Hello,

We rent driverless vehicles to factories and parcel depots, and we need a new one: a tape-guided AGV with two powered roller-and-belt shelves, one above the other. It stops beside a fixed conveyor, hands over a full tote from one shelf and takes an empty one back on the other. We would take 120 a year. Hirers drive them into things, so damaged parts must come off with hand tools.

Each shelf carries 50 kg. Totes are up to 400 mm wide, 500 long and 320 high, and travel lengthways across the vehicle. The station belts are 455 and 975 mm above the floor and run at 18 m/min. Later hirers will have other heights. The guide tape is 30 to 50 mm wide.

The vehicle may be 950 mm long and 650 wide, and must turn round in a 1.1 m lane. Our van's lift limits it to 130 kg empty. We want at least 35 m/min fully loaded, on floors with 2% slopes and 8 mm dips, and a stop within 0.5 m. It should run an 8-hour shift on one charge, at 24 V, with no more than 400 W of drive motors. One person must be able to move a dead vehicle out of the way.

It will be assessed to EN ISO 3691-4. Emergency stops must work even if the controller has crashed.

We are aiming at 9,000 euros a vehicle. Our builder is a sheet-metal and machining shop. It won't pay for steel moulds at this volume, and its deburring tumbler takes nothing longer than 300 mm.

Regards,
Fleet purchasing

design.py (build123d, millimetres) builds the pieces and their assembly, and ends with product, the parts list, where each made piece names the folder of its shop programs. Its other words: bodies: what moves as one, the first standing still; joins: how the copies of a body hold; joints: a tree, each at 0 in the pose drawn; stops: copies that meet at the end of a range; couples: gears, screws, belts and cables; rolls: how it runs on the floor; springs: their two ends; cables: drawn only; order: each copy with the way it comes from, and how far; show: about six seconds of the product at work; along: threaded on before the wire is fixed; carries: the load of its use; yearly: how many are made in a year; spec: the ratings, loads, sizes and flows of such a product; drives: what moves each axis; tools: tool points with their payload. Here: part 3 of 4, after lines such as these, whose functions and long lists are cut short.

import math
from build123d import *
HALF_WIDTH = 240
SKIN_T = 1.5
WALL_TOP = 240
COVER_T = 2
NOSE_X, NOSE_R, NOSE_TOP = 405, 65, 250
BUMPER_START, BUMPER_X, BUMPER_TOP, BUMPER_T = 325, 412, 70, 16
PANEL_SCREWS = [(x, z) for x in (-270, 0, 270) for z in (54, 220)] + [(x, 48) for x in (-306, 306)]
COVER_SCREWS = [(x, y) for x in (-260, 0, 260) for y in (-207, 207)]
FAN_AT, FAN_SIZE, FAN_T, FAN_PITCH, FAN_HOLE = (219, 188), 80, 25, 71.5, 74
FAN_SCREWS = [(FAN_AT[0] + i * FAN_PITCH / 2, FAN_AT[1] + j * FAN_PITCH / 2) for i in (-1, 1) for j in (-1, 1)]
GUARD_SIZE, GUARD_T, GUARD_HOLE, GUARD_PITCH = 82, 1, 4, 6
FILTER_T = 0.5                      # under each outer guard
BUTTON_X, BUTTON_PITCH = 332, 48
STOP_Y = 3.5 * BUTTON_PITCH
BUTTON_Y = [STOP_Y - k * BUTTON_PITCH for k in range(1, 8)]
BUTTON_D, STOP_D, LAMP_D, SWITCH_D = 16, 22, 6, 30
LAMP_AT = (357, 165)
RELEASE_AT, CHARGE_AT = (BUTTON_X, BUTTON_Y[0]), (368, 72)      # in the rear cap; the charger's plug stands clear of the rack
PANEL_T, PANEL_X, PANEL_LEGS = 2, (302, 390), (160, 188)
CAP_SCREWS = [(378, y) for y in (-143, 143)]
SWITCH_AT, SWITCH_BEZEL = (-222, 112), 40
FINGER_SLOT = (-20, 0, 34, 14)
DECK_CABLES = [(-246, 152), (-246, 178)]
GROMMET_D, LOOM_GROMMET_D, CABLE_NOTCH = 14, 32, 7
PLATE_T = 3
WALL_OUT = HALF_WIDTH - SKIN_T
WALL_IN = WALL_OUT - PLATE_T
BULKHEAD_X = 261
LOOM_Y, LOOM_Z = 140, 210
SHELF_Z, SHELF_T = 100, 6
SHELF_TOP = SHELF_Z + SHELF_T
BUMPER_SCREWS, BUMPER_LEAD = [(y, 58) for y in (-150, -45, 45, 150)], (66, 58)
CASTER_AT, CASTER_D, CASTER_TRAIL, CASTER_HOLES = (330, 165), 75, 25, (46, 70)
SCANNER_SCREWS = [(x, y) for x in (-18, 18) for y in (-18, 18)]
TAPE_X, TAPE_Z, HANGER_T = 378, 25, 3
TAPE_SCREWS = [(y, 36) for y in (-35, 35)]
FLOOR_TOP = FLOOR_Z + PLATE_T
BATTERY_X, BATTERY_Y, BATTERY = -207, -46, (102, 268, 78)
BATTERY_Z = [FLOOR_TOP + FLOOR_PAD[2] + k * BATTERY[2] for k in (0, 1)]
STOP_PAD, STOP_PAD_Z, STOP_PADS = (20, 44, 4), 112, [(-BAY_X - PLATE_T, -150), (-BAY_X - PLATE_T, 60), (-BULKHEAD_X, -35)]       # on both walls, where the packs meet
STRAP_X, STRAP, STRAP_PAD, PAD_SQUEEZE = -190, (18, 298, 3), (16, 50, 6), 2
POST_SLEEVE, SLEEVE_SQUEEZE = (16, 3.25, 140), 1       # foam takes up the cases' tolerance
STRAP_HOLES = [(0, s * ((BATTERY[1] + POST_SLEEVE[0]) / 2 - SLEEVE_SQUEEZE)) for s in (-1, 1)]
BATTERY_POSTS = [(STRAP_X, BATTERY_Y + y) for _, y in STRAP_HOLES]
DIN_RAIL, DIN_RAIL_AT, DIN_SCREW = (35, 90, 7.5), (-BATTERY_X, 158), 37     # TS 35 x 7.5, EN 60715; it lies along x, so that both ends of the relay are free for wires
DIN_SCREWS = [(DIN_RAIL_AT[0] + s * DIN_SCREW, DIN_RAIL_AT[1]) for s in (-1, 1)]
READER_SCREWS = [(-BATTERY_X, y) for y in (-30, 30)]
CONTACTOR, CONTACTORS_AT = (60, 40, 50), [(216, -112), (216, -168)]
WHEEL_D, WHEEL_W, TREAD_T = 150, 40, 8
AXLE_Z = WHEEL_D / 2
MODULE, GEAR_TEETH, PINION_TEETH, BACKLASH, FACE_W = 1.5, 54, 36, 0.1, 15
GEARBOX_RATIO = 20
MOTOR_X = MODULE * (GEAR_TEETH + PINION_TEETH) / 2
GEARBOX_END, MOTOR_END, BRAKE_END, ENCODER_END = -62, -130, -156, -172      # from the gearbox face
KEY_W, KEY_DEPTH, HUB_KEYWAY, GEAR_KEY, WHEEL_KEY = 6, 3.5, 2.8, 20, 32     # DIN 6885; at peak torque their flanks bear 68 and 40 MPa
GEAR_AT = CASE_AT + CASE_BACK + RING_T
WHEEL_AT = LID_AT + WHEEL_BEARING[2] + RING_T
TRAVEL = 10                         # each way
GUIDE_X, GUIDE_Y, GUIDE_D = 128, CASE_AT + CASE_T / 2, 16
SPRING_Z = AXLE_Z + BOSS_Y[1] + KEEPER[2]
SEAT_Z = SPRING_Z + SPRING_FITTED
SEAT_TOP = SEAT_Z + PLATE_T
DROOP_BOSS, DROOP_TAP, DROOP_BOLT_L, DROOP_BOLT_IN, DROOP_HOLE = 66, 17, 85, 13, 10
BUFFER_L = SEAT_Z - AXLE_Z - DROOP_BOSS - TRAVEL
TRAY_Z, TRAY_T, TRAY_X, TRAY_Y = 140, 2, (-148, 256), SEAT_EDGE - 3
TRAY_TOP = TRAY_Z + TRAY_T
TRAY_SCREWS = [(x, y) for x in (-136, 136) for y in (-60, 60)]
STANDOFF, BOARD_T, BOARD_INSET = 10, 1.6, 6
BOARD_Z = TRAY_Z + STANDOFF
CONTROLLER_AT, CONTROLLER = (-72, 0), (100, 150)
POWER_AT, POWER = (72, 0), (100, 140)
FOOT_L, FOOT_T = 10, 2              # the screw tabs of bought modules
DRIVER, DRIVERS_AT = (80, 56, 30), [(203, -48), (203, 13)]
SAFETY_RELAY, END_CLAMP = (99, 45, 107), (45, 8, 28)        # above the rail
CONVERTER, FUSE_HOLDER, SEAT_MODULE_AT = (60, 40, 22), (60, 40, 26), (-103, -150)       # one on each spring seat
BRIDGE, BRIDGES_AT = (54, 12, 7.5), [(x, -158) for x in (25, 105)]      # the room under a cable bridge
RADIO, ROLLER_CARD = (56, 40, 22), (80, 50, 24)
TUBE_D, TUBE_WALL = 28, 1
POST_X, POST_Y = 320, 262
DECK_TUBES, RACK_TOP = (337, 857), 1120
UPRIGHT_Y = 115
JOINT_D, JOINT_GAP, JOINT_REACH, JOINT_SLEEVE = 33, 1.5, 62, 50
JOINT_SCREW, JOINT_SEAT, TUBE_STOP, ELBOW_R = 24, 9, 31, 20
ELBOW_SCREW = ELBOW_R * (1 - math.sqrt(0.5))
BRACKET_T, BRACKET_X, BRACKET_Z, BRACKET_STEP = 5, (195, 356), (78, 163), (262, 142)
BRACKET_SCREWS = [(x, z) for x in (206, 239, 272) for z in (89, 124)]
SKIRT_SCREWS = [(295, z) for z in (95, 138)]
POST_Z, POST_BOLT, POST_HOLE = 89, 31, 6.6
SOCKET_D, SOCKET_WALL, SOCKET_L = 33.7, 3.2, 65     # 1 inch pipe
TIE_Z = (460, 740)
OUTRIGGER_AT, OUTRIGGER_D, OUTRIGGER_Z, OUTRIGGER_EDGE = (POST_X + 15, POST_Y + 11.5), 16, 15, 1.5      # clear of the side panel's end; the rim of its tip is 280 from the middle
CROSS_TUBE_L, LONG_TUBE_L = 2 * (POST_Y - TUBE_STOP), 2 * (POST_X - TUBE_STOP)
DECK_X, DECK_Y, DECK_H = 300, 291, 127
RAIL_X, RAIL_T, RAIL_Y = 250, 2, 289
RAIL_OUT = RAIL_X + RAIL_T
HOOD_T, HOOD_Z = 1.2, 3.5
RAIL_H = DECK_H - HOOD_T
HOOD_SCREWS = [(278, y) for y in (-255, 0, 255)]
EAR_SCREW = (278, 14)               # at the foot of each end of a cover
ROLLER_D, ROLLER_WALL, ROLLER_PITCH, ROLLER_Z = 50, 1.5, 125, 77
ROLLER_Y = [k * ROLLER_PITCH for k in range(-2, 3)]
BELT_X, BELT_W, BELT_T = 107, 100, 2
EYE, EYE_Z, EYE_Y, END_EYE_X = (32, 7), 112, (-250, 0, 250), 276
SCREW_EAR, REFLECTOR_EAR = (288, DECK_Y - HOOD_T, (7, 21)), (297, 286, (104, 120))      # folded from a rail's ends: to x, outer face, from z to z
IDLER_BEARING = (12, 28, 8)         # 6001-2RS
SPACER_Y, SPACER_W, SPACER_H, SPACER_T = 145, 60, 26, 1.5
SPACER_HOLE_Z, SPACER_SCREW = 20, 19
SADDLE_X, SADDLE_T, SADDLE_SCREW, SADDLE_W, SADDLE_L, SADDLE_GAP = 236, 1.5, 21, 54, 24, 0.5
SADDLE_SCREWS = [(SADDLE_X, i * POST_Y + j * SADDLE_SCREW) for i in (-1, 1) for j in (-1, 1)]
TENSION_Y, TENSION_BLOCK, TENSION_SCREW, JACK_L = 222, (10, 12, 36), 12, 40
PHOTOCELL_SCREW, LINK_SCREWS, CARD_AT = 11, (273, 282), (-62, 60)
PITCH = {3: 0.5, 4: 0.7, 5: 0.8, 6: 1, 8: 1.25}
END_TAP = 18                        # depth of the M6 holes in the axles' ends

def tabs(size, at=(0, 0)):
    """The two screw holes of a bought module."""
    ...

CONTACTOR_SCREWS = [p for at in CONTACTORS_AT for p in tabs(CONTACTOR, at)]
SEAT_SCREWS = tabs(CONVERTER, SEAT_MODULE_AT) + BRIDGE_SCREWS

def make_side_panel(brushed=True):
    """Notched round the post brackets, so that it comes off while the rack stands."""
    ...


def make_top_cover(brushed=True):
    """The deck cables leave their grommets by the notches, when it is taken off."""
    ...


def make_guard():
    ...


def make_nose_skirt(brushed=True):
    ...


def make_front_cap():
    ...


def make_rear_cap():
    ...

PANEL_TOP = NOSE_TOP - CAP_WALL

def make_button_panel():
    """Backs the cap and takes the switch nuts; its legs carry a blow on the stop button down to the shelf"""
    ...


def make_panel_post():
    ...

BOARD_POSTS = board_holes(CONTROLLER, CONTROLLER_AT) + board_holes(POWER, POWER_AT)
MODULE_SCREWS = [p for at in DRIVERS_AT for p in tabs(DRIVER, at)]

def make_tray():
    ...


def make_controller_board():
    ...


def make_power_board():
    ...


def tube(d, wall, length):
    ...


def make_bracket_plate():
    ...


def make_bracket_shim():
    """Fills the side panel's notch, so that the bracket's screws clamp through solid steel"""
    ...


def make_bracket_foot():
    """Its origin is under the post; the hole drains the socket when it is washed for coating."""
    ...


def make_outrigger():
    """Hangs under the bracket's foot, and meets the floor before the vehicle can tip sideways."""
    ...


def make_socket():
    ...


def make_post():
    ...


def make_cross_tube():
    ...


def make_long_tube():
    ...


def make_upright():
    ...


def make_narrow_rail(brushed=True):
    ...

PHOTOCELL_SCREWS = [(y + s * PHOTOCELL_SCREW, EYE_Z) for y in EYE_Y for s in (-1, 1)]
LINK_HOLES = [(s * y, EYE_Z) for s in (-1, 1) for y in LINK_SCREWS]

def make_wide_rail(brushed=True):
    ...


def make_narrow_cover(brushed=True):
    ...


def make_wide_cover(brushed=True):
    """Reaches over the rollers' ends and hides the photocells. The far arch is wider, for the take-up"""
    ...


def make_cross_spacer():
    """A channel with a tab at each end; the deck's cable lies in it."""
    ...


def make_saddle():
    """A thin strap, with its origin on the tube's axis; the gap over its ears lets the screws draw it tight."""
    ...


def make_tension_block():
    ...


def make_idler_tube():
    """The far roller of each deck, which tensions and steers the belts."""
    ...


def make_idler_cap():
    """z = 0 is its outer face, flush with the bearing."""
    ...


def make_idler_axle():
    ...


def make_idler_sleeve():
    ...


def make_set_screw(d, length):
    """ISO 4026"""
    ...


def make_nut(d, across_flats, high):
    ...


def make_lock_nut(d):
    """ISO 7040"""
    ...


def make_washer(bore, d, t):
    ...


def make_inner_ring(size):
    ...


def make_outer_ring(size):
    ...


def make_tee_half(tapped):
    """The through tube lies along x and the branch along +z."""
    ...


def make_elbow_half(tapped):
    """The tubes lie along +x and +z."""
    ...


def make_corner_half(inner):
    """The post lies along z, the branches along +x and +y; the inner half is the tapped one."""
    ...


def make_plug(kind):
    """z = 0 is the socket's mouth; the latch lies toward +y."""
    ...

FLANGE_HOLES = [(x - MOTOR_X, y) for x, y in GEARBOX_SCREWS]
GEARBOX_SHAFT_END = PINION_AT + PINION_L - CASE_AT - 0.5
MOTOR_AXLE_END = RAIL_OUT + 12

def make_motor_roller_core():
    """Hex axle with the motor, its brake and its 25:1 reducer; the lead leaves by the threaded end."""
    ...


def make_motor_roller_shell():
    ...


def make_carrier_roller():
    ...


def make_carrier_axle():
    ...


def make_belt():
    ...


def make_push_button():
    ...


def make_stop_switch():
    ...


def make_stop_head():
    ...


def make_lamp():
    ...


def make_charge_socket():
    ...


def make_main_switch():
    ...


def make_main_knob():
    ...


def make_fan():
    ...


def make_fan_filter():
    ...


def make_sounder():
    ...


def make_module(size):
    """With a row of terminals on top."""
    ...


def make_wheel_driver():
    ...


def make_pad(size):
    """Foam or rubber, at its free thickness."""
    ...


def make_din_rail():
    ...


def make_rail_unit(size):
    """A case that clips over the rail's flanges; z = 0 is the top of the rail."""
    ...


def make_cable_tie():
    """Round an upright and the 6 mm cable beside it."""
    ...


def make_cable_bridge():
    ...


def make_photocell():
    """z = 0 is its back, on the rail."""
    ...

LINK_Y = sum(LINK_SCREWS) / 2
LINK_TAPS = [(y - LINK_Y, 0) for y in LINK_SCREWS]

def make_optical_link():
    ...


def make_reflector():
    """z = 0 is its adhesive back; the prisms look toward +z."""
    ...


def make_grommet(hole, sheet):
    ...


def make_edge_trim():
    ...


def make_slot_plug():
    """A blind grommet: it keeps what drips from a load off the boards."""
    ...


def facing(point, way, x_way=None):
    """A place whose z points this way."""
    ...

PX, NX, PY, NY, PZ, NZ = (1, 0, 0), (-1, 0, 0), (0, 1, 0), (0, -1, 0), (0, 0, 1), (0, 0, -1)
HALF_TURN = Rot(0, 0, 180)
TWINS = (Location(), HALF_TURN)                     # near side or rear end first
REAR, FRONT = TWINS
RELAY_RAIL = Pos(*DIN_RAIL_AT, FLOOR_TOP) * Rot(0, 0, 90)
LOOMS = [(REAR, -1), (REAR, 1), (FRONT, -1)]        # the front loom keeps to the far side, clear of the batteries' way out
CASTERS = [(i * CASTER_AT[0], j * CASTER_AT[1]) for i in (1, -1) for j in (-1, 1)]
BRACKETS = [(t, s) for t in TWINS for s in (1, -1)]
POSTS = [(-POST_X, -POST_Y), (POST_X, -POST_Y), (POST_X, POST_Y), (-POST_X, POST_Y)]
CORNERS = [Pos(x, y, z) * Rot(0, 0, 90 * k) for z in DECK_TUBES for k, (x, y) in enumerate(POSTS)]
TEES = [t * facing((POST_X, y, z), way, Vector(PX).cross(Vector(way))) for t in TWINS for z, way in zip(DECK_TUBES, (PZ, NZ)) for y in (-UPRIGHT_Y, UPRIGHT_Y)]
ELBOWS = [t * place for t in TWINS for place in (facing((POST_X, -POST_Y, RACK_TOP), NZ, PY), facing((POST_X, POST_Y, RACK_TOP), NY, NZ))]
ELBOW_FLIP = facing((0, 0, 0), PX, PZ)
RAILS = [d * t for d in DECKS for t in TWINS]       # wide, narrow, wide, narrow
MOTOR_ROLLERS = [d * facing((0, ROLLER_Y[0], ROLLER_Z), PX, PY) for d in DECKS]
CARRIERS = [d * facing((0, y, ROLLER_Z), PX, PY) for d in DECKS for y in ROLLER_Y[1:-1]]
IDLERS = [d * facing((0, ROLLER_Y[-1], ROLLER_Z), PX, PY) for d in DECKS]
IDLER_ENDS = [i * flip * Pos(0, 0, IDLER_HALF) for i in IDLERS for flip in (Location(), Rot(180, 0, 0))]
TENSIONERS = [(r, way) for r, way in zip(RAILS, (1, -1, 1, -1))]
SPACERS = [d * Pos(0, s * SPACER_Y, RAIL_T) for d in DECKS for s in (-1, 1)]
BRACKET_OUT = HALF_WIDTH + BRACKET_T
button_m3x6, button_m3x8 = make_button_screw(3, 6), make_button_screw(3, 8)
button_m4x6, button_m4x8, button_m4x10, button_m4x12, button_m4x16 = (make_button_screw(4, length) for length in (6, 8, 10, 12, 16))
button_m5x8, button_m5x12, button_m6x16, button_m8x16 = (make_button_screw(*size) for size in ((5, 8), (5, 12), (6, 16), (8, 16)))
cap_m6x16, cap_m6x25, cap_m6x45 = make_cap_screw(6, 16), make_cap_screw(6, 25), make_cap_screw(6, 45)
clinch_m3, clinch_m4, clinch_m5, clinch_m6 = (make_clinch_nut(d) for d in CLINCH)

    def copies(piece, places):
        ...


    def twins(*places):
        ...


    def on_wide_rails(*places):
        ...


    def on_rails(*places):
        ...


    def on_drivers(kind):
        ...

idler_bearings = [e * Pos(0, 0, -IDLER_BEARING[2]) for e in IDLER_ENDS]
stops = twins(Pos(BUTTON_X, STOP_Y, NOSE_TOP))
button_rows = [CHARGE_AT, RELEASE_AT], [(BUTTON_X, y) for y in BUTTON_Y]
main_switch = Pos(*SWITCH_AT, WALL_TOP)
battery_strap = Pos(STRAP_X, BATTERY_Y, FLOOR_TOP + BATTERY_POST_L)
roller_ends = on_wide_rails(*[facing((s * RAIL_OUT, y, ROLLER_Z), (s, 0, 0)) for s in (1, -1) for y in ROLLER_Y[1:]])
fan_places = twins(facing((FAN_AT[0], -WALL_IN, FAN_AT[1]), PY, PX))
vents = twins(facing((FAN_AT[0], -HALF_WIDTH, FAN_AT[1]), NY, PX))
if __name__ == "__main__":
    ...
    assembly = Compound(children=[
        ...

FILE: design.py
        *copies(make_pad(STOP_PAD), [facing((x, y, STOP_PAD_Z), PX if x > BATTERY_X else NX, PY) for x, y in STOP_PADS]),  # Stop pad
        *copies(tube(*POST_SLEEVE), [Pos(x, y, BATTERY_Z[1] - POST_SLEEVE[2] / 2) for x, y in BATTERY_POSTS]),  # Post sleeve
        *copies(button_m4x12, [battery_strap * Pos(x, y, STRAP[2]) for x, y in STRAP_HOLES]),  # Strap screw
        RELAY_RAIL * make_din_rail(),  # Relay rail-1
        *copies(button_m4x8, [Pos(x, y, FLOOR_TOP + 1) for x, y in DIN_SCREWS]),  # Rail screw
        RELAY_RAIL * Pos(0, 0, DIN_RAIL[2]) * make_rail_unit(SAFETY_RELAY),  # Safety relay-1
        *copies(make_rail_unit(END_CLAMP), [RELAY_RAIL * Pos(0, s * (SAFETY_RELAY[1] + END_CLAMP[1]) / 2, DIN_RAIL[2]) for s in (-1, 1)]),  # End clamp
        *copies(make_module(CONTACTOR), [Pos(*at, FLOOR_TOP) for at in CONTACTORS_AT]),  # Contactor
        *copies(button_m3x6, [Pos(x, y, FLOOR_TOP + FOOT_T) for x, y in CONTACTOR_SCREWS]),  # Contactor screw
        *copies(make_grommet(LOOM_GROMMET_D, PLATE_T), [t * facing((BULKHEAD_X, s * LOOM_Y, LOOM_Z), PX) for t, s in LOOMS]),  # Loom grommet

        Pos(0, 0, TRAY_Z) * make_tray(),  # Tray-1
        *copies(button_m5x8, [Pos(x, y, TRAY_TOP) for x, y in TRAY_SCREWS]),  # Tray screw
        Pos(0, 0, TRAY_Z) * make_edge_trim(),  # Edge trim-1
        *copies(make_washer(3, 4.2, STANDOFF), [Pos(x, y, TRAY_Z) for x, y in BOARD_POSTS]),  # Standoff
        Pos(*CONTROLLER_AT, BOARD_Z) * make_controller_board(),  # Controller board-1
        Pos(*POWER_AT, BOARD_Z) * make_power_board(),  # Power board-1
        *copies(button_m3x6, [Pos(x, y, BOARD_Z + BOARD_T) for x, y in BOARD_POSTS]),  # Board screw
        *copies(make_wheel_driver(), [Pos(*at, TRAY_TOP) for at in DRIVERS_AT]),  # Wheel driver
        *copies(make_plug("bus"), on_drivers("bus")),  # Driver plug
        *copies(make_plug("signal"), on_drivers("signal")),  # Signal plug
        *copies(clinch_m3, [facing((x, y, TRAY_Z), NZ) for x, y in MODULE_SCREWS]),  # Module nut
        *copies(button_m3x6, [Pos(x, y, TRAY_TOP + FOOT_T) for x, y in MODULE_SCREWS]),  # Module screw
        Pos(*SEAT_MODULE_AT, SEAT_TOP) * make_module(CONVERTER),  # Converter-1
        HALF_TURN * Pos(*SEAT_MODULE_AT, SEAT_TOP) * make_module(FUSE_HOLDER),  # Main fuse-1
        *copies(make_cable_bridge(), twins(*[Pos(*at, SEAT_TOP) for at in BRIDGES_AT])),  # Cable bridge
        *copies(button_m3x6, twins(*[Pos(x, y, SEAT_TOP + FOOT_T) for x, y in SEAT_SCREWS])),  # Seat screw

        *copies(make_side_panel(), twins(Pos(0, -WALL_OUT, 0))),  # Side panel
        *copies(button_m4x8, twins(*[facing((x, -HALF_WIDTH, z), NY) for x, z in PANEL_SCREWS])),  # Panel screw
        fan_places[0] * make_fan(),  # Fan-1
        fan_places[1] * make_sounder(),  # Sounder-1
        *copies(make_fan_filter(), vents),  # Fan filter
        *copies(make_guard(), [vent * Pos(0, 0, FILTER_T) for vent in vents] + [fan_places[0] * Pos(0, 0, FAN_T)]),  # Guard
        *copies(button_m4x10, [facing((x, FAN_T + GUARD_T - WALL_IN, z), PY) for x, z in FAN_SCREWS]),  # Fan screw
        *copies(button_m4x16, twins(*[facing((x, -HALF_WIDTH - FILTER_T - GUARD_T, z), NY) for x, z in FAN_SCREWS])),  # Guard screw
        *copies(make_nose_skirt(), TWINS),  # Nose skirt
        *copies(make_panel_post(), twins(*[Pos(x, y, SHELF_TOP) for x, y in CAP_SCREWS])),  # Panel post
        *copies(button_m4x12, twins(*[facing((x, y, SHELF_Z), NZ) for x, y in CAP_SCREWS])),  # Post screw
        *copies(make_button_panel(), twins(Pos(0, 0, PANEL_TOP))),  # Button panel
        REAR * make_rear_cap(),  # Rear cap-1
        FRONT * make_front_cap(),  # Front cap-1
        *copies(button_m4x12, twins(*[Pos(x, y, NOSE_TOP) for x, y in CAP_SCREWS])),  # Cap screw
        *copies(make_stop_switch(), stops),  # Stop switch
        *copies(make_stop_head(), stops),  # Stop head
        *copies(make_nut(STOP_D, 27, 4), twins(facing((BUTTON_X, STOP_Y, PANEL_TOP - PANEL_T), NZ))),  # Stop nut
        REAR * Pos(*CHARGE_AT, NOSE_TOP) * make_charge_socket(),  # Charge socket-1
        REAR * Pos(*RELEASE_AT, NOSE_TOP) * make_push_button(),  # Release switch-1
        *copies(make_push_button(), [FRONT * Pos(BUTTON_X, y, NOSE_TOP) for y in BUTTON_Y]),  # Push button
        *copies(make_nut(BUTTON_D, 19, 3), [t * facing((*at, PANEL_TOP - PANEL_T), NZ) for t, row in zip(TWINS, button_rows) for at in row]),  # Button nut
        FRONT * Pos(*LAMP_AT, NOSE_TOP) * make_lamp(),  # Lamp-1
        FRONT * facing((*LAMP_AT, PANEL_TOP - PANEL_T), NZ) * make_nut(LAMP_D, 10, 3.2),  # Lamp nut-1
        Pos(0, 0, WALL_TOP) * make_top_cover(),  # Top cover-1
        Pos(*FINGER_SLOT[:2], WALL_TOP) * make_slot_plug(),  # Slot plug-1
        *copies(button_m4x8, [Pos(x, y, WALL_TOP + COVER_T) for x, y in COVER_SCREWS]),  # Cover screw
        main_switch * make_main_switch(),  # Main switch-1
        main_switch * make_main_knob(),  # Main knob-1
        facing((*SWITCH_AT, WALL_TOP - PLATE_T), NZ) * make_nut(SWITCH_D, 36, 4),  # Switch nut-1
        *copies(make_grommet(GROMMET_D, COVER_T), [Pos(x, y, WALL_TOP) for x, y in DECK_CABLES]
                + [r * facing((RAIL_X, way * SPACER_Y, SPACER_HOLE_Z), PX) for r, way in TENSIONERS]),  # Grommet

        *copies(make_bracket_plate(), [t * Pos(0, -HALF_WIDTH - BRACKET_T / 2, 0) * Rot(0, 0, 90 - 90 * s) for t, s in BRACKETS]),  # Bracket plate
        *copies(make_bracket_shim(), [t * Pos(0, -HALF_WIDTH + SKIN_T / 2, 0) * Rot(0, 0, 90 - 90 * s) for t, s in BRACKETS]),  # Bracket shim
        *copies(make_bracket_foot(), [t * Pos(s * POST_X, -POST_Y, POST_Z) for t, s in BRACKETS]),  # Bracket foot
        *copies(make_socket(), [t * Pos(s * POST_X, -POST_Y, POST_Z) for t, s in BRACKETS]),  # Socket
        *copies(make_outrigger(), [t * Pos(s * OUTRIGGER_AT[0], -OUTRIGGER_AT[1], OUTRIGGER_Z) for t, s in BRACKETS]),  # Outrigger
        *copies(button_m6x16, [t * facing((s * x, -BRACKET_OUT, z), NY) for t, s in BRACKETS for x, z in BRACKET_SCREWS]),  # Bracket screw
        *copies(button_m4x12, [t * facing((s * x, -BRACKET_OUT, z), NY) for t, s in BRACKETS for x, z in SKIRT_SCREWS]),  # Skirt screw
        *copies(make_post(), [Pos(x, y, POST_Z) for x, y in POSTS]),  # Post
        *copies(cap_m6x45, [facing((x - math.copysign(SOCKET_D / 2, x), y, POST_Z + POST_BOLT), NX if x > 0 else PX) for x, y in POSTS]),  # Post bolt
        *copies(make_lock_nut(6), [facing((x + math.copysign(SOCKET_D / 2, x), y, POST_Z + POST_BOLT), PX if x > 0 else NX) for x, y in POSTS]),  # Post nut
        *copies(make_long_tube(), twins(*[facing((-LONG_TUBE_L / 2, -POST_Y, z), PX) for z in DECK_TUBES])),  # Long tube
        *copies(make_cross_tube(), twins(*[facing((POST_X, -CROSS_TUBE_L / 2, z), PY) for z in (*DECK_TUBES, RACK_TOP)])),  # Cross tube
        *copies(make_upright(), twins(*[Pos(POST_X, y, DECK_TUBES[0] + TUBE_STOP) for y in (-UPRIGHT_Y, UPRIGHT_Y)])),  # Upright
        *copies(make_corner_half(True), CORNERS),  # Corner inner
        *copies(make_corner_half(False), CORNERS),  # Corner outer
        *copies(cap_m6x25, [c * place for c in CORNERS for place in (facing((JOINT_SCREW, -JOINT_SEAT, 0), NY), facing((-JOINT_SEAT, JOINT_SCREW, 0), NX))]),  # Corner screw
        *copies(make_tee_half(True), [t * HALF_TURN for t in TEES]),  # Tee inner
        *copies(make_tee_half(False), TEES),  # Tee outer
        *copies(cap_m6x25, [t * facing((0, JOINT_SEAT, JOINT_SCREW), PY) for t in TEES]),  # Tee screw
        *copies(make_elbow_half(True), [e * ELBOW_FLIP for e in ELBOWS]),  # Elbow inner

        *copies(make_elbow_half(False), ELBOWS),  # Elbow outer
        *copies(cap_m6x25, [e * facing((ELBOW_SCREW, JOINT_SEAT, ELBOW_SCREW), PY) for e in ELBOWS]),  # Elbow screw
        *copies(make_cable_tie(), [Pos(-POST_X, UPRIGHT_Y, z) for z in TIE_Z]),  # Cable tie

        *copies(make_wide_rail(), RAILS[::2]),  # Wide rail
        *copies(make_narrow_rail(), RAILS[1::2]),  # Narrow rail
        *copies(make_wide_cover(), RAILS[::2]),  # Wide cover
        *copies(make_narrow_cover(), RAILS[1::2]),  # Narrow cover
        *copies(clinch_m4, on_rails(*[facing((x, y, RAIL_H - RAIL_T), NZ) for x, y in HOOD_SCREWS])),  # Hood nut
        *copies(button_m4x6, on_rails(*[Pos(x, y, DECK_H) for x, y in HOOD_SCREWS])),  # Hood screw
        *copies(clinch_m4, on_rails(*[facing((EAR_SCREW[0], s * (SCREW_EAR[1] - RAIL_T), EAR_SCREW[1]), (0, -s, 0)) for s in (-1, 1)])),  # Ear nut
        *copies(button_m4x6, on_rails(*[facing((EAR_SCREW[0], s * DECK_Y, EAR_SCREW[1]), (0, s, 0)) for s in (-1, 1)])),  # Ear screw
        *copies(make_cross_spacer(), SPACERS),  # Cross spacer
        *copies(clinch_m5, on_rails(*[facing((RAIL_X - SPACER_T, i * SPACER_Y + j * SPACER_SCREW, SPACER_HOLE_Z), NX) for i in (-1, 1) for j in (-1, 1)])),  # Spacer nut
        *copies(button_m5x8, on_rails(*[facing((RAIL_OUT, i * SPACER_Y + j * SPACER_SCREW, SPACER_HOLE_Z), PX) for i in (-1, 1) for j in (-1, 1)])),  # Spacer screw
        *copies(make_saddle(), on_rails(*[facing((SADDLE_X, s * POST_Y, -TUBE_D / 2), PX, PY) for s in (-1, 1)])),  # Saddle
        *copies(clinch_m4, on_rails(*[Pos(x, y, RAIL_T) for x, y in SADDLE_SCREWS])),  # Saddle nut
        *copies(button_m4x8, on_rails(*[facing((x, y, -SADDLE_GAP - SADDLE_T), NZ) for x, y in SADDLE_SCREWS])),  # Saddle screw
        *copies(make_motor_roller_core(), MOTOR_ROLLERS),  # Motor roller core
        *copies(make_motor_roller_shell(), MOTOR_ROLLERS),  # Motor roller shell
        *copies(make_nut(12, 18, 6), [m * Pos(0, 0, RAIL_OUT) for m in MOTOR_ROLLERS]),  # Roller nut
        *copies(make_carrier_roller(), CARRIERS),  # Carrier roller
        *copies(make_carrier_axle(), CARRIERS),  # Carrier axle
        *copies(make_idler_tube(), IDLERS),  # Idler tube
        *copies(make_idler_cap(), IDLER_ENDS),  # Idler cap
        *copies(make_idler_axle(), IDLERS),  # Idler axle
        *copies(make_inner_ring(IDLER_BEARING), idler_bearings),  # Idler bearing inner
        *copies(make_outer_ring(IDLER_BEARING), idler_bearings),  # Idler bearing outer
        *copies(make_idler_sleeve(), IDLER_ENDS),  # Idler sleeve
        *copies(make_washer(6.4, 12, 1.6), roller_ends),  # Idler washer
        *copies(cap_m6x16, [end * Pos(0, 0, 1.6) for end in roller_ends]),  # Idler screw
        *copies(make_belt(), on_wide_rails(Pos(BELT_X, 0, ROLLER_Z), Pos(-BELT_X, 0, ROLLER_Z))),  # Belt
        *copies(make_tension_block(), [r * Pos(RAIL_OUT + TENSION_BLOCK[0] / 2, way * TENSION_Y, ROLLER_Z) for r, way in TENSIONERS]),  # Tension block
        *copies(button_m4x10, [r * facing((RAIL_X, way * TENSION_Y, ROLLER_Z + s * TENSION_SCREW), NX) for r, way in TENSIONERS for s in (-1, 1)]),  # Block screw
        *copies(make_set_screw(5, JACK_L), [r * facing((RAIL_OUT + TENSION_BLOCK[0] / 2, way * (ROLLER_Y[-1] - 5 - JACK_L), ROLLER_Z), (0, -way, 0)) for r, way in TENSIONERS]),  # Jack screw
        *copies(make_module(ROLLER_CARD), on_wide_rails(facing((RAIL_OUT, *CARD_AT), PX, PY))),  # Roller card
        *copies(button_m3x6, on_wide_rails(*[facing((RAIL_OUT + FOOT_T, y, z), PX) for y, z in tabs(ROLLER_CARD, CARD_AT)])),  # Card screw
        *copies(clinch_m3, on_wide_rails(*[facing((RAIL_X, y, z), NX) for y, z in tabs(ROLLER_CARD, CARD_AT)])),  # Card nut
        *copies(make_photocell(), on_wide_rails(*[facing((RAIL_X, y, EYE_Z), NX, PY) for y in EYE_Y])),  # Photocell
        *copies(button_m3x8, on_wide_rails(*[facing((RAIL_OUT, y, z), PX) for y, z in PHOTOCELL_SCREWS])),  # Photocell screw
        *copies(make_optical_link(), on_wide_rails(*[facing((RAIL_OUT, s * LINK_Y, EYE_Z), PX, PY) for s in (-1, 1)])),  # Optical link
        *copies(button_m3x8, on_wide_rails(*[facing((RAIL_X, y, z), NX) for y, z in LINK_HOLES])),  # Link screw
        *copies(make_reflector(), on_wide_rails(*[facing((HOOD_T - DECK_X, y, EYE_Z), PX, PY) for y in EYE_Y],
                                                *[facing((-END_EYE_X, s * REFLECTOR_EAR[1], EYE_Z), (0, s, 0), PX) for s in (-1, 1)])),  # Reflector
    ])


# ================================================================ the product

def one(piece, k):
    return f"{piece}-{k}"


def batch(piece, k, size=1):
    """The k-th batch of that many copies, counting from 1."""
    return [one(piece, (k - 1) * size + i + 1) for i in range(size)]


def put(names, way=None, travel=60):
    return {"put": [names] if isinstance(names, str) else names, **({"from": list(way), "travel": travel} if way else {})}


def group(name, *steps):
    return {"group": name, "steps": list(steps)}


def back(way):
    return tuple(-v for v in way)


def made(piece, material, finish, **more):
    return {piece: {"folder": piece.lower().replace(" ", "_"), "material": material, "finish": finish, **more}}


def bought(name, pieces, **more):
    return {piece: {"bought": name, **more} for piece in pieces.split(", ")}


def tapped(d, mouths, way, depth):
    return [{"male": False, "d": d, "pitch": PITCH[d], "from": list(m), "to": [a + depth * b for a, b in zip(m, way)]} for m in mouths]


def thread(d, pitch, z0, z1, male=True):
    return [{"male": male, "d": d, "pitch": pitch, "from": [0, 0, z0], "to": [0, 0, z1]}]


WHITE, GREY, ZINC, BRIGHT, BLACK = "#e6e2d3 paint", "#55585a paint", "zinc steel", "stainless steel", "black plastic"
STEEL, SHEET, GALVANISED, STAINLESS, ALUMINIUM = "mild steel S235", "steel DC01", "galvanised steel DX51D", "stainless steel 304", "aluminium 6061-T6"
GEARBOX = "planetary gearbox 60 mm, 20:1"
MOTOR = "brushless servo motor 24 V 150 W 3000 rpm, with spring brake 24 V 6 W 0.32 N m and 1000-line encoder"
WHEEL = "drive wheel 150 x 40, cast polyurethane 92 Shore A bonded to an iron centre, bore 20 H7 with keyway, 400 kg"
CASTER = "swivel caster 75 mm, crowned polyurethane tread 92 Shore A, 100 kg"
MOTOR_ROLLER = "motor roller 50 x 500, brushless 24 V 35 W, planetary 25:1, Hall sensors, with spring brake 3 N m"
CARRIER = "conveyor roller 50 x 1.2 x 500, stainless, on ball bearings, axle tapped M6"
STOP_BUTTON = "emergency stop button 22 mm, two closed contacts 24 V"
MAIN_SWITCH = "rotary battery switch 48 V 40 A"
JOINT = dict(material="steel", finish="chrome")
FAN_TAPS = tapped(4, [(i * FAN_PITCH / 2, j * FAN_PITCH / 2, 0) for i in (-1, 1) for j in (-1, 1)], PZ, FAN_T)

pieces = {}
for entry in [
    *[made(p, STEEL, WHITE) for p in ("Side wall", "Bulkhead", "Bay wall", "Caster shelf", "Nose rib", "Bumper rail", "Spring seat", "Switch plate")],
    *[made(p, SHEET, WHITE) for p in ("Side panel", "Top cover", "Nose skirt", "Wide cover", "Narrow cover", "Narrow rail")],
    made("Wide rail", SHEET, "#9a9c9b paint"), made("Guard", SHEET, GREY),
    *[made(p, "ABS", "#e6e2d3 plastic") for p in ("Front cap", "Rear cap")],
    *[made(p, GALVANISED, ZINC) for p in ("Button panel", "Scanner stand", "Battery strap", "Tray", "Cross spacer", "Saddle", "Bracket shim")],
    made("Sensor hanger", "aluminium 5052-H32", "aluminium"),
    *[made(p, ALUMINIUM, "aluminium") for p in ("Arm case", "Arm lid", "Panel post", "Battery post", "Idler cap")],
    *[made(p, "case-hardening steel 16MnCr5", "steel") for p in ("Gear", "Pinion")], made("Axle", "steel C45", "steel"), made("Guide rod", "hardened shaft steel", "steel"),
    *[made(p, "free-cutting steel 11SMnPb30", ZINC) for p in ("Spacer ring", "Idler sleeve", "Idler axle")],
    *[made(p, STEEL, ZINC) for p in ("End washer", "Tension block", "Guide foot", "Bushing keeper")],
    *[made(p, STEEL, "#8b8c92 paint") for p in ("Bracket plate", "Bracket foot", "Socket", "Outrigger")],
    *[made(p, STAINLESS, BRIGHT) for p in ("Post", "Long tube", "Cross tube", "Upright", "Idler tube")],
    made("Spring", "spring steel", "blackened steel"), *[made(p, "FR4", "green") for p in ("Controller board", "Power board")],

    bought("ISO7380 M3x6", "Board screw, Module screw, Seat screw, Contactor screw, Card screw"),
    bought("ISO7380 M3x8", "Scanner screw, Radio screw, Photocell screw, Link screw, Keeper screw"),
    bought("ISO7380 M4x6", "Hood screw, Ear screw"), bought("ISO7380 M4x8", "Panel screw, Cover screw, Saddle screw, Rail screw"),
    bought("ISO7380 M4x10", "Bumper screw, Sensor screw, Block screw, Fan screw"), bought("ISO7380 M4x16", "Guard screw"),
    bought("ISO7380 M4x12", "Post screw, Cap screw, Reader screw, Skirt screw, Floor screw, Strap screw"),
    bought("ISO7380 M5x8", "Hanger screw, Stand screw, Tray screw, Spacer screw"), bought("ISO7380 M5x12", "Foot screw"),
    bought("ISO7380 M6x16", "Bracket screw"), bought("ISO7380 M8x16", "Rod screw"), bought("ISO4762 M4x20", "Lid screw"),
    bought("ISO4762 M5x16", "Gearbox screw, Motor screw"), bought(f"ISO4026 M5x{JACK_L}", "Jack screw"), bought("ISO4762 M6x16", "End screw, Idler screw"),
    bought("ISO4762 M6x25", "Corner screw, Tee screw, Elbow screw"), bought("ISO4762 M6x45", "Post bolt"), bought("ISO4762 M8x20", "Caster screw"),
    bought(f"ROD M8x{DROOP_BOLT_L}", "Droop bolt"), bought("ISO7040 M6", "Post nut"),
    bought("ISO4035 M12x1.25", "Roller nut"), bought("ISO4035 M6x0.75", "Lamp nut"), bought("ISO7089 M6", "Idler washer"), bought("ISO7040 M8", "Caster nut, Droop nut"),
    bought("wedge-locking washer pair for M6, 6.5 x 10.8 x 1.8", "Lock washer", material="steel", finish=ZINC, grams=1),
    bought("CLINCH M3", "Module nut, Card nut"), bought("CLINCH M4", "Hood nut, Ear nut, Saddle nut, Panel nut, Cover nut, Floor nut"),
    bought("CLINCH M5", "Spacer nut, Tray nut, Foot nut"), bought("CLINCH M6", "Bracket nut"), bought("STANDOFF M3x10", "Standoff"), bought("ISO2338 4x16", "Dowel"),
    bought("BEARING 6204", "Wheel bearing inner, Wheel bearing outer"), bought("BEARING 6001", "Idler bearing inner, Idler bearing outer"),
    bought("linear ball bushing LM16UU, 16 x 28 x 37, sealed", "Ball bushing", material="steel", finish="steel", grams=69),
    bought(f"parallel key DIN 6885 A 6 x 6 x {GEAR_KEY}", "Gear key", material="steel", finish="steel", grams=5),
    bought(f"parallel key DIN 6885 A 6 x 6 x {WHEEL_KEY}", "Wheel key", material="steel", finish="steel", grams=9),
    bought("panel nut M16 x 1", "Button nut", material="brass", finish="nickel", grams=3, threads=thread(BUTTON_D, 1, 0, 3, False)),
    bought("panel nut M22 x 1", "Stop nut", material="brass", finish="nickel", grams=8, threads=thread(STOP_D, 1, 0, 4, False)),
    bought("panel nut M30 x 1.5", "Switch nut", material="brass", finish="nickel", grams=14, threads=thread(SWITCH_D, 1.5, 0, 4, False)),

    bought("corner clamp for 28 mm lean tube, outer half", "Corner outer", grams=100, **JOINT),
    bought("corner clamp for 28 mm lean tube, inner half with nuts", "Corner inner", grams=85, **JOINT,
           threads=tapped(6, [(JOINT_SCREW, JOINT_GAP / 2, 0)], PY, 15) + tapped(6, [(JOINT_GAP / 2, JOINT_SCREW, 0)], PX, 15)),
    bought("tee clamp for 28 mm lean tube, outer half", "Tee outer", grams=65, **JOINT),
    bought("tee clamp for 28 mm lean tube, inner half with nut", "Tee inner", grams=70, **JOINT, threads=tapped(6, [(0, JOINT_GAP / 2, JOINT_SCREW)], PY, 15)),
    bought("elbow clamp for 28 mm lean tube, outer half", "Elbow outer", grams=90, **JOINT),
    bought("elbow clamp for 28 mm lean tube, inner half with nut", "Elbow inner", grams=95, **JOINT, threads=tapped(6, [(ELBOW_SCREW, JOINT_GAP / 2, ELBOW_SCREW)], PY, 15)),

    bought(GEARBOX, "Gearbox case", material="steel", finish="steel", grams=720,
           threads=tapped(5, [(x, y, 0) for x, y in FLANGE_HOLES], NZ, 8) + tapped(5, [(x, y, GEARBOX_END) for x, y in FLANGE_HOLES], PZ, 12)),
    bought(GEARBOX, "Gearbox input", material="steel", finish="steel", grams=65),
    bought(GEARBOX, "Gearbox output", material="steel", finish="steel", grams=250, threads=tapped(6, [(0, 0, GEARBOX_SHAFT_END)], NZ, 16)),
    bought(MOTOR, "Motor stator", material="aluminium", finish="black paint", grams=850),
    bought(MOTOR, "Motor rotor", material="steel", finish="steel", grams=350),
    bought(MOTOR, "Motor brake", material="steel", finish=ZINC, grams=330),
    bought(MOTOR, "Motor encoder", material="ABS", finish=BLACK, grams=50),
    bought(WHEEL, "Wheel hub", material="cast iron", finish="cast iron", grams=1700), bought(WHEEL, "Tread", material="TPU", finish="#33302c plastic", grams=160),
    bought(CASTER, "Caster plate", material="steel", finish=ZINC, grams=270), bought(CASTER, "Caster fork", material="steel", finish=ZINC, grams=240),
    bought(CASTER, "Caster wheel", material="PA6", finish="#33302c plastic", grams=160),
    bought(MOTOR_ROLLER, "Motor roller core", material="steel", finish="steel", grams=1450, threads=thread(12, 1.25, RAIL_X, MOTOR_AXLE_END)),
    bought(MOTOR_ROLLER, "Motor roller shell", material=STAINLESS, finish=BRIGHT, grams=1000),
    bought(CARRIER, "Carrier roller", material=STAINLESS, finish=BRIGHT, grams=780),
    bought(CARRIER, "Carrier axle", material="steel", finish=ZINC, grams=450, threads=tapped(6, [(0, 0, RAIL_X)], NZ, END_TAP) + tapped(6, [(0, 0, -RAIL_X)], PZ, END_TAP)),
    bought("endless PVC conveyor belt 100 x 2 x 1153, one of a matched pair slit from one sleeve", "Belt", material="PVC", finish="#1f5230 plastic", grams=270),

    bought("safety edge bumper 40 x 16, two closed contacts 24 V", "Bumper", material="rubber EPDM", finish="black rubber", grams=420,
           threads=tapped(4, [(BUMPER_X, y, z) for y, z in BUMPER_SCREWS], PX, 9)),
    bought("LiFePO4 battery pack 25.6 V 18 Ah, 268 x 102 x 78, for use in parallel, with its own 30 A fuse, thermistor and protection board (BMS) that reports its charge by RS-485",
           "Battery", material="ABS", finish="#24407a plastic", grams=4000),
    bought("self-adhesive foam pad 50 x 16 x 6", "Strap pad", material="foam", finish="black rubber", grams=1),
    bought("self-adhesive foam pad 44 x 20 x 4", "Stop pad", material="foam", finish="black rubber", grams=0.5),
    bought("self-adhesive rubber pad 90 x 20 x 5", "Floor pad", material="rubber EPDM", finish="black rubber", grams=11),
    bought("foam grip tube 9.5 x 16, 140 long", "Post sleeve", material="foam", finish="black rubber", grams=2),
    bought("top-hat rail TS 35 x 7.5, 90 long", "Relay rail", material="steel", finish=ZINC, grams=31),
    bought("end clamp for TS 35 rail", "End clamp", material="PA6", finish="grey plastic", grams=8),
    bought("cable tie 4.8 x 200", "Cable tie", material="PA6", finish="#b8bab8 plastic", grams=1, flexible=True),
    bought("nylon cable bridge, 54 x 7.5 clear", "Cable bridge", material="PA6", finish=BLACK, grams=3),
    bought("infrared obstacle scanner 24 V 3 W, with two self-testing stop outputs that are live while its field is clear", "Scanner", material="PC", finish=BLACK, grams=130,
           threads=tapped(3, [(x, y, 0) for x, y in SCANNER_SCREWS], PZ, 8)),
    bought("magnetic tape sensor, 16 Hall elements, RS-485, 24 V 1 W", "Tape sensor", material="aluminium", finish="aluminium", grams=170,
           threads=tapped(4, [(TAPE_X, y, z) for y, z in TAPE_SCREWS], PX, 9)),
    bought("RFID floor tag reader, RS-485, 24 V 2 W", "Tag reader", material="ABS", finish=BLACK, grams=120, threads=tapped(4, [(x, y, 0) for x, y in READER_SCREWS], NZ, 10.5)),
    bought("wireless LAN serial server 24 V 2 W", "Radio", material="ABS", finish="grey plastic", grams=70),
    bought("brushless servo driver 24 V 8 A, 16 A peak, CAN, with safe torque off", "Wheel driver", material="aluminium", finish="black paint", grams=260),
    *[bought(f"keyed latching plug, {contacts}", piece, material="PA6", finish="#d8d4c4 plastic", grams=grams) for piece, contacts, grams in (
        ("Motor plug", "4 crimped contacts of 20 A at 5.7 mm", 6), ("Driver plug", "2 crimped contacts of 20 A at 7.5 mm", 5), ("Brake plug", "2 crimped contacts of 5 A at 5 mm", 3),
        ("Encoder plug", "8 crimped contacts of 1 A at 2.5 mm", 3), ("Signal plug", "6 crimped contacts of 1 A at 3.8 mm", 3), ("Battery plug", "2 crimped contacts of 40 A and 2 for data", 9))],
    bought("programmable two-channel safety relay 24 V, 45 mm, with 16 safe inputs, 4 safe outputs, manual reset and contactor feedback, for TS 35 rail", "Safety relay",
           material="PA6", finish="yellow plastic", grams=300),
    bought("DC contactor 48 V 50 A, coil 24 V 2 W with suppressor, with mirror contact", "Contactor", material="PA6", finish=BLACK, grams=190),
    bought("DC-DC converter 18-36 V to 24 V 60 W", "Converter", material="aluminium", finish="aluminium", grams=140),
    bought("covered fuse block 32 V with negative bus, 30 A main fuse and 7.5 A charge fuse", "Main fuse", material="PA6", finish=BLACK, grams=70),
    bought("motor roller driver card 24 V 3 A, CAN, with brake output and sensor inputs", "Roller card", material="ABS", finish=BLACK, grams=110),
    bought("retro-reflective photocell 24 V", "Photocell", material="PC", finish=BLACK, grams=20, threads=tapped(3, [(s * PHOTOCELL_SCREW, 0, 0) for s in (-1, 1)], PZ, 8)),
    bought("optical data link 24 V", "Optical link", material="PC", finish=BLACK, grams=20, threads=tapped(3, [(x, y, 0) for x, y in LINK_TAPS], PZ, 8)),
    bought("self-adhesive infrared reflector 40 x 16", "Reflector", material="acrylic", finish="#1c0c0a plastic", grams=2),
    bought("fan 80 x 25, 24 V 2 W, with M4 inserts", "Fan", material="PBT-GF30", finish=BLACK, grams=85, threads=FAN_TAPS),
    bought("stainless filter mesh for an 80 mm fan", "Fan filter", material=STAINLESS, finish="#2a2a2a paint", grams=5),
    bought("warning sounder 80 mm, 24 V 3 W, with M4 inserts", "Sounder", material="ABS", finish=BLACK, grams=120, threads=FAN_TAPS),
    bought(STOP_BUTTON, "Stop switch", material="PA6", finish="#e0a81c plastic", grams=25, threads=thread(STOP_D, 1, 0, -16)),
    bought(STOP_BUTTON, "Stop head", material="PA6", finish="#c8381c plastic", grams=5),
    bought("flush push button 16 mm, 24 V", "Push button", material=STAINLESS, finish="#6e6c62 paint", grams=16, threads=thread(BUTTON_D, 1, 0, -24)),
    bought("latching push button 16 mm, 24 V 3 A, one open and one closed contact", "Release switch", material=STAINLESS, finish="#6e6c62 paint", grams=18,
           threads=thread(BUTTON_D, 1, 0, -24)),
    bought("LED panel lamp 6 mm, 24 V", "Lamp", material="brass", finish="#8a8c5a paint", grams=4, threads=thread(LAMP_D, 0.75, 0, -12)),
    bought("charge socket 16 mm, four shrouded contacts, 10 A", "Charge socket", material="zinc", finish="nickel", grams=15, threads=thread(BUTTON_D, 1, 0, -18)),
    bought(MAIN_SWITCH, "Main switch", material="PA6", finish="#e0a81c plastic", grams=70, threads=thread(SWITCH_D, 1.5, 0, -12)),
    bought(MAIN_SWITCH, "Main knob", material="PA6", finish="#c8381c plastic", grams=6),
    bought("rubber grommet for a 14 mm hole", "Grommet", material="rubber EPDM", finish="black rubber", grams=1),
    bought("rubber grommet for a 32 mm hole", "Loom grommet", material="rubber EPDM", finish="black rubber", grams=3),
    bought("rubber edge trim for 2 mm sheet", "Edge trim", material="rubber EPDM", finish="black rubber", grams=8),
    bought("blind grommet for a 34 x 14 slot", "Slot plug", material="rubber EPDM", finish="black rubber", grams=1),
    bought(f"rubber buffer 24 x 10 x {BUFFER_L:g}", "Buffer", material="rubber NR", finish="black rubber", grams=15),
]:
    pieces.update(entry)

bodies, joints, couples, joins, stops, springs, drives = {"frame": []}, [], [], [], [], [], []
chassis_steps, bench, underside, covers, brackets, rack, decks = [], [], [], [], [], [], []


def hinge(name, on, at, axis, members, **more):
    bodies[name] = members
    joints.append({"name": name, "type": "hinge", "on": on, "moves": name, "at": list(at), "axis": list(axis), **more})


def join(how, a, *others):
    joins.extend([a, b, how] for b in others)


# ---------------------------------------------------------------- chassis: stitched MIG fillet welds
for k, s in ((1, 1), (2, -1)):
    walls = ["Side wall-1", "Side wall-2"]
    join("weld", one("Bulkhead", k), *walls, one("Bay wall", k), one("Caster shelf", k))
    join("weld", one("Bay wall", k), *walls, *batch("Spring seat", 1, 2))
    join("weld", one("Caster shelf", k), *walls, *batch("Nose rib", k, 2))
    join("weld", one("Bumper rail", k), *walls, *batch("Nose rib", k, 2))
    join("weld", one("Side wall", k), one("Spring seat", k))
    wall_nuts = batch("Bracket nut", k, 12) + batch("Panel nut", k, 12)
    join("press", one("Side wall", k), *wall_nuts, *batch("Cover nut", k, 3))
    join("press", one("Bay wall", k), *batch("Tray nut", k, 2))
    join("press", one("Bulkhead", k), *batch("Foot nut", k, 4))
    fitting = put(batch("Floor nut", 1, 2), NZ, 20) if k == 1 else put("Switch plate-1", PX)
    chassis_steps += [group(f"wall {k}", put(one("Side wall", k)), put(wall_nuts, (0, s, 0)), put(batch("Cover nut", k, 3), NZ, 20)),
                      group(f"bay wall {k}", put(one("Bay wall", k)), put(batch("Tray nut", k, 2), NZ, 20)),
                      group(f"end frame {k}", put(one("Bulkhead", k)), put(batch("Foot nut", k, 4), PZ, 20), fitting, put(one("Caster shelf", k), (s, 0, 0)),
                            put(batch("Nose rib", k, 2), NZ), put(f"@bay wall {k}", (-s, 0, 0)))]
join("press", "Bulkhead-1", *batch("Floor nut", 1, 2))
join("weld", "Bulkhead-2", "Switch plate-1")
chassis_steps += [put("@wall 1"), put("@end frame 1", PY, 80), put("@end frame 2", PY, 80), put("@wall 2", PY, 80),
                  *[{"put": [one("Spring seat", k)], "path": [[0, 5 * s, 0], [0, 0, -170]]} for k, s in ((1, 1), (2, -1))], put("Bumper rail-1", PX, 120), put("Bumper rail-2", NX, 120)]

# ---------------------------------------------------------------- drive units
for k, side, s in ((1, "left", 1), (2, "right", -1)):
    out, inward = (0, -s, 0), (0, s, 0)
    case, lid, axle, pinion, output = (one(p, k) for p in ("Arm case", "Arm lid", "Axle", "Pinion", "Gearbox output"))
    rings, washers, screws, inner, outer = (batch(p, k, 2) for p in ("Spacer ring", "End washer", "End screw", "Wheel bearing inner", "Wheel bearing outer"))
    motor, plugs = ([one(p, k) for p in names] for names in (("Motor stator", "Motor brake", "Motor encoder"), ("Motor plug", "Brake plug", "Encoder plug")))
    gearbox, sun, rotor, buffer, stud, nut = (one(p, k) for p in ("Gearbox case", "Gearbox input", "Motor rotor", "Buffer", "Droop bolt", "Droop nut"))
    arm, locks, bushings, keepers = f"{side} arm", batch("Lock washer", k, 2), batch("Ball bushing", k, 4), batch("Bushing keeper", k, 2)
    bodies[arm] = [case, lid, gearbox, stud, nut, *bushings, *keepers, *outer, *motor, *plugs, *batch("Keeper screw", k, 4), *batch("Dowel", k, 2), *batch("Lid screw", k, 6),
                   *batch("Gearbox screw", k, 4), *batch("Motor screw", k, 4)]
    joints.append({"name": arm, "type": "slide", "on": "frame", "moves": arm, "at": [s * GUIDE_X, -s * GUIDE_Y, AXLE_Z], "axis": list(PZ), "range": [-TRAVEL, TRAVEL]})
    hinge(f"{side} wheel", arm, (0, -s * (WHEEL_AT + WHEEL_W / 2), AXLE_Z), PY,
          [axle, *rings, *inner, washers[1], locks[1], screws[1], *[one(p, k) for p in ("Gear", "Gear key", "Wheel key", "Wheel hub", "Tread")]])
    hinge(f"{side} pinion", arm, (s * MOTOR_X, -s * GEAR_AT, AXLE_Z), PY, [pinion, output, washers[0], locks[0], screws[0]])
    hinge(f"{side} rotor", arm, (s * MOTOR_X, 0, AXLE_Z), PY, [rotor, sun])
    couples += [{"follows": f"{side} pinion", "drive": f"{side} wheel", "ratio": -GEAR_TEETH / PINION_TEETH, "between": [pinion, one("Gear", k)]},
                {"follows": f"{side} rotor", "drive": f"{side} pinion", "ratio": GEARBOX_RATIO, "between": [sun, output], "unit": True}]
    # 0.48 N m rated and 0.96 peak, through 30:1 at 91%; the drivers' limit of 2550 rpm gives 40 m/min
    drives.append({"joint": f"{side} wheel", "by": [motor[0], rotor], "rated": 13, "peak": 26, "speed": 510, "brake": True})
    stops += [{"joint": arm, "at": TRAVEL, "between": [case, buffer]}, {"joint": arm, "at": -TRAVEL, "between": [nut, one("Spring seat", k)]}]
    for spring, x in zip(batch("Spring", k, 2), (s * GUIDE_X, -s * GUIDE_X)):
        springs.append({"copy": spring, "from": [arm, [x, -s * GUIDE_Y, SPRING_Z]], "to": ["frame", [x, -s * GUIDE_Y, SEAT_Z]]})
    join("press", case, *batch("Dowel", k, 2))
    join("press", axle, *inner, one("Gear", k))
    join("snap", one("Wheel driver", k), one("Driver plug", k), one("Signal plug", k), one("Motor plug", k + 2), one("Encoder plug", k + 2))
    for part, its_plug in zip(motor, plugs):
        join("snap", part, its_plug)
    join("glue", buffer, one("Spring seat", k))     # contact adhesive; the droop bolt runs through it
    bench += [group(f"{side} axle", put(axle), put([one("Gear key", k)], (s, 0, 0), 20), put(one("Gear", k), inward), put(rings[0], inward),
                    put([inner[0], outer[0]], inward), put([inner[1], outer[1]], out)),
              group(f"{side} drive", put(case), put(bushings[::2], PZ, 85), put(bushings[1::2], PZ), put(keepers, PZ, 20), put(batch("Keeper screw", k, 4), PZ, 20),
                    put(stud, PZ, 20), put(batch("Dowel", k, 2), out, 20),
                    put([gearbox, sun, output], inward), put(batch("Gearbox screw", k, 4), out), put([*motor, rotor], inward), put(batch("Motor screw", k, 4), inward, 120),
                    put(pinion, out), put(washers[0], out, 30), put(locks[0], out, 30), put(screws[0], out, 40),
                    put(f"@{side} axle", out), put(lid, out, 70), put(batch("Lid screw", k, 6), out, 30), put(rings[1], out, 50), put(one("Wheel key", k), (s, 0, 0), 20),
                    put([one("Wheel hub", k), one("Tread", k)], out), put(washers[1], out, 30), put(locks[1], out, 30), put(screws[1], out, 40), put(plugs, (-s, 0, 0), 20))]
    underside += [put(batch("Guide rod", k, 2), NZ, 170), put(batch("Rod screw", k, 2), PZ, 30), put(buffer, NZ, 170), put(batch("Spring", k, 2), NZ, 170),
                  put(f"@{side} drive", NZ, 200), put(batch("Guide foot", k, 2), NZ, 20), put(batch("Foot screw", k, 2) + batch("Foot screw", 5 - k, 2), NZ, 20), put(nut, PZ, 30)]

for k, (x, y) in enumerate(CASTERS, 1):
    hinge(f"caster {k} swivel", "frame", (x, y, SHELF_Z - 10), PZ, [one("Caster fork", k)])
    hinge(f"caster {k} wheel", f"caster {k} swivel", (x + CASTER_TRAIL, y, CASTER_D / 2), PY, [one("Caster wheel", k)])
    underside += [put([one(p, k) for p in ("Caster plate", "Caster fork", "Caster wheel")], NZ, 100), put(batch("Caster screw", k, 4), NZ, 90),
                  put(batch("Caster nut", k, 4), PZ, 20)]

# ---------------------------------------------------------------- noses, sides and top
noses, sides = [], []
for k, s, cap in ((1, 1, "Rear cap-1"), (2, -1, "Front cap-1")):
    ahead, out = (s, 0, 0), (0, -s, 0)
    switches = ["Charge socket-1", "Release switch-1"] if k == 1 else batch("Push button", 1, len(BUTTON_Y)) + ["Lamp-1"]
    nuts = batch("Button nut", 1, 2) if k == 1 else [one("Button nut", i + 3) for i in range(len(BUTTON_Y))] + ["Lamp nut-1"]
    grommets = [one("Loom grommet", n) for n, (end, _) in enumerate(LOOMS, 1) if end is TWINS[k - 1]]
    join("snap", one("Bulkhead", k), *grommets)
    bench += [group(f"tape sensor {k}", put(one("Sensor hanger", k)), put(one("Tape sensor", k), ahead), put(batch("Sensor screw", k, 2), back(ahead), 20)),
              group(f"scanner {k}", put(one("Scanner stand", k)), put(one("Scanner", k), NZ), put(batch("Scanner screw", k, 4), PZ)),
              group(f"cap {k}", put(cap), put(one("Button panel", k), NZ), put([one("Stop switch", k), one("Stop head", k)], PZ), put(switches, PZ), put([one("Stop nut", k), *nuts], NZ))]
    noses += [put(one("Bumper", k), ahead, 120), put(batch("Bumper screw", k, 4), back(ahead), 20), put(f"@tape sensor {k}", NZ, 100), put(batch("Hanger screw", k, 2), NZ, 80),
              put(batch("Panel post", k, 2), PZ), put(batch("Post screw", k, 2), NZ, 80), put(grommets, ahead, 20),
              put(f"@scanner {k}", PZ, 150), put(batch("Stand screw", k, 2), PZ)]
    sides += [{"put": [("@fan", "Sounder-1")[k - 1]], "path": [[0, s * 50, 0], [0, 0, 120]]}, put(one("Side panel", k), out), put(batch("Panel screw", k, 8), out, 20),
              put(one("Fan filter", k), out), put(one("Guard", k), out), put(batch("Guard screw", k, 4), out, 20)]
    covers += [put(one("Nose skirt", k), ahead, 130), put(f"@cap {k}", PZ), put(batch("Cap screw", k, 2), PZ, 20)]
join("snap", "Top cover-1", "Grommet-1", "Grommet-2", "Slot plug-1")
join("snap", "Tray-1", "Edge trim-1")
join("press", "Tray-1", *batch("Standoff", 1, 8), *batch("Module nut", 1, 4))
join("snap", "Relay rail-1", "Safety relay-1", *batch("End clamp", 1, 2))
join("glue", "Battery strap-1", *batch("Strap pad", 1, 2))
join("glue", "Bulkhead-2", *batch("Floor pad", 1, 2), "Stop pad-3")
join("glue", "Bay wall-2", *batch("Stop pad", 1, 2))
for k in (1, 2):
    join("press", one("Battery post", k), one("Post sleeve", k))
    join("snap", one("Battery", k), one("Battery plug", k))
    bench.append(group(f"battery post {k}", put(one("Battery post", k)), put(one("Post sleeve", k), PZ, 170)))
bench += [group("strap", put("Battery strap-1"), put(batch("Strap pad", 1, 2), NZ, 20)),
          group("fan", put("Fan-1"), put("Guard-3", PY), put(batch("Fan screw", 1, 4), PY, 20)),
          group("tray", put("Tray-1"), put(batch("Standoff", 1, 8) + batch("Module nut", 1, 4), NZ, 20), put("Edge trim-1", PZ, 20),
                put(["Controller board-1", "Power board-1", "Wheel driver-1", "Wheel driver-2"], PZ),
                put(batch("Board screw", 1, 8) + batch("Module screw", 1, 4), PZ, 20)),
          group("top", put("Top cover-1"), put(["Grommet-1", "Grommet-2", "Slot plug-1"], PZ, 20))]
inside = [put("Tag reader-1", NZ), put(batch("Reader screw", 1, 2), PZ, 20), put("Radio-1", PZ, 150), put(batch("Radio screw", 1, 2), PZ, 30),
          put(["Converter-1", "Main fuse-1", *batch("Cable bridge", 1, 4)], PZ, 70), put(batch("Seat screw", 1, 12), PZ, 20),
          put(batch("Contactor", 1, 2), PZ, 220), put(batch("Contactor screw", 1, 4), PZ, 20),
          put("Relay rail-1", PZ, 220), put(batch("Rail screw", 1, 2), PZ, 20),
          *[{"put": [unit], "path": [[0, 0, 20], [0, -30, 0], [0, 0, 200]]} for unit in ["Safety relay-1", *batch("End clamp", 1, 2)]],
          put(["Main switch-1", "Main knob-1"], PZ), put("Switch nut-1", NZ), *[put(f"@battery post {k}", PZ, 220) for k in (1, 2)],
          put(batch("Floor screw", 1, 2), NZ, 20), put(batch("Floor pad", 1, 2), PZ, 220), put(batch("Stop pad", 1, 3), PZ, 160)]
electrics = [put("@tray", PZ, 120), put(batch("Tray screw", 1, 4), PZ, 20),
             put(batch("Driver plug", 1, 2) + batch("Signal plug", 1, 2) + batch("Motor plug", 2, 2) + batch("Encoder plug", 2, 2), PZ, 20),
             put("Battery-1", PZ, 220), put("Battery-2", PZ, 220), put(batch("Battery plug", 1, 2), PY, 20), put("@strap", PZ), put(batch("Strap screw", 1, 2), PZ, 20)]
covers += [put("@top", PZ), put(batch("Cover screw", 1, 6), PZ, 20)]

# ---------------------------------------------------------------- rack
for k in range(1, 5):
    out = NY if k < 3 else PY
    join("weld", one("Bracket plate", k), one("Bracket foot", k), one("Socket", k))
    join("weld", one("Bracket foot", k), one("Socket", k), one("Outrigger", k))
    bench.append(group(f"bracket {k}", put(one("Bracket plate", k)), put(one("Bracket foot", k), out), put(one("Socket", k), out), put(one("Outrigger", k), NZ)))
    brackets += [put(one("Bracket shim", k), out), put(f"@bracket {k}", out), put(batch("Bracket screw", k, 6) + batch("Skirt screw", k, 2), out, 30)]
rack.append(put(batch("Post", 1, 4), PZ, 80))
OUTWARD = [(math.copysign(1, x), math.copysign(1, y)) for x, y in POSTS]
for k, (i, j) in enumerate(OUTWARD, 1):
    rack += [put(one("Post bolt", k), (-i, 0, 0)), put(one("Post nut", k), (i, 0, 0), 20), put([one("Corner inner", k), one("Corner inner", k + 4)], (-i, -j, 0))]
rack += [put(batch("Long tube", 1, 2), NY), put(batch("Long tube", 2, 2), PY), put(batch("Cross tube", 1, 3)[:2], PX), put(batch("Cross tube", 2, 3)[:2], NX)]
for k, (i, j) in enumerate(OUTWARD, 1):
    for level in (0, 1):
        corner, (along_x, along_y) = k + 4 * level, batch("Corner screw", k + 4 * level, 2)[::1 if k % 2 else -1]
        rack += [put(one("Corner outer", corner), (i, j, 0)), put(along_x, (0, j, 0), 30), put(along_y, (i, 0, 0), 30)]
        for half in ("Corner inner", "Corner outer"):
            join("clamp", one(half, corner), one("Post", k), one("Long tube", 1 + level + 2 * (j > 0)), one("Cross tube", 1 + level + 3 * (i < 0)))
for k, s, posts in ((1, 1, (2, 3)), (2, -1, (4, 1))):
    out = (s, 0, 0)
    rack += [put(batch("Tee inner", k, 4) + batch("Elbow inner", k, 2), back(out)), put(batch("Upright", k, 2) + [one("Cross tube", 3 * k)], out),
             put(batch("Tee outer", k, 4) + batch("Elbow outer", k, 2), out), put(batch("Tee screw", k, 4) + batch("Elbow screw", k, 2), out, 30)]
    for half in ("inner", "outer"):
        for n, tee in enumerate(batch(f"Tee {half}", k, 4)):
            join("clamp", tee, batch("Cross tube", k, 3)[n // 2], batch("Upright", k, 2)[n % 2])
        for elbow, post in zip(batch(f"Elbow {half}", k, 2), posts):
            join("clamp", elbow, one("Cross tube", 3 * k), one("Post", post))

join("tie", "Upright-3", *batch("Cable tie", 1, 2))
ties = [{"put": batch("Cable tie", 1, 2), "in_place": "tied"}]
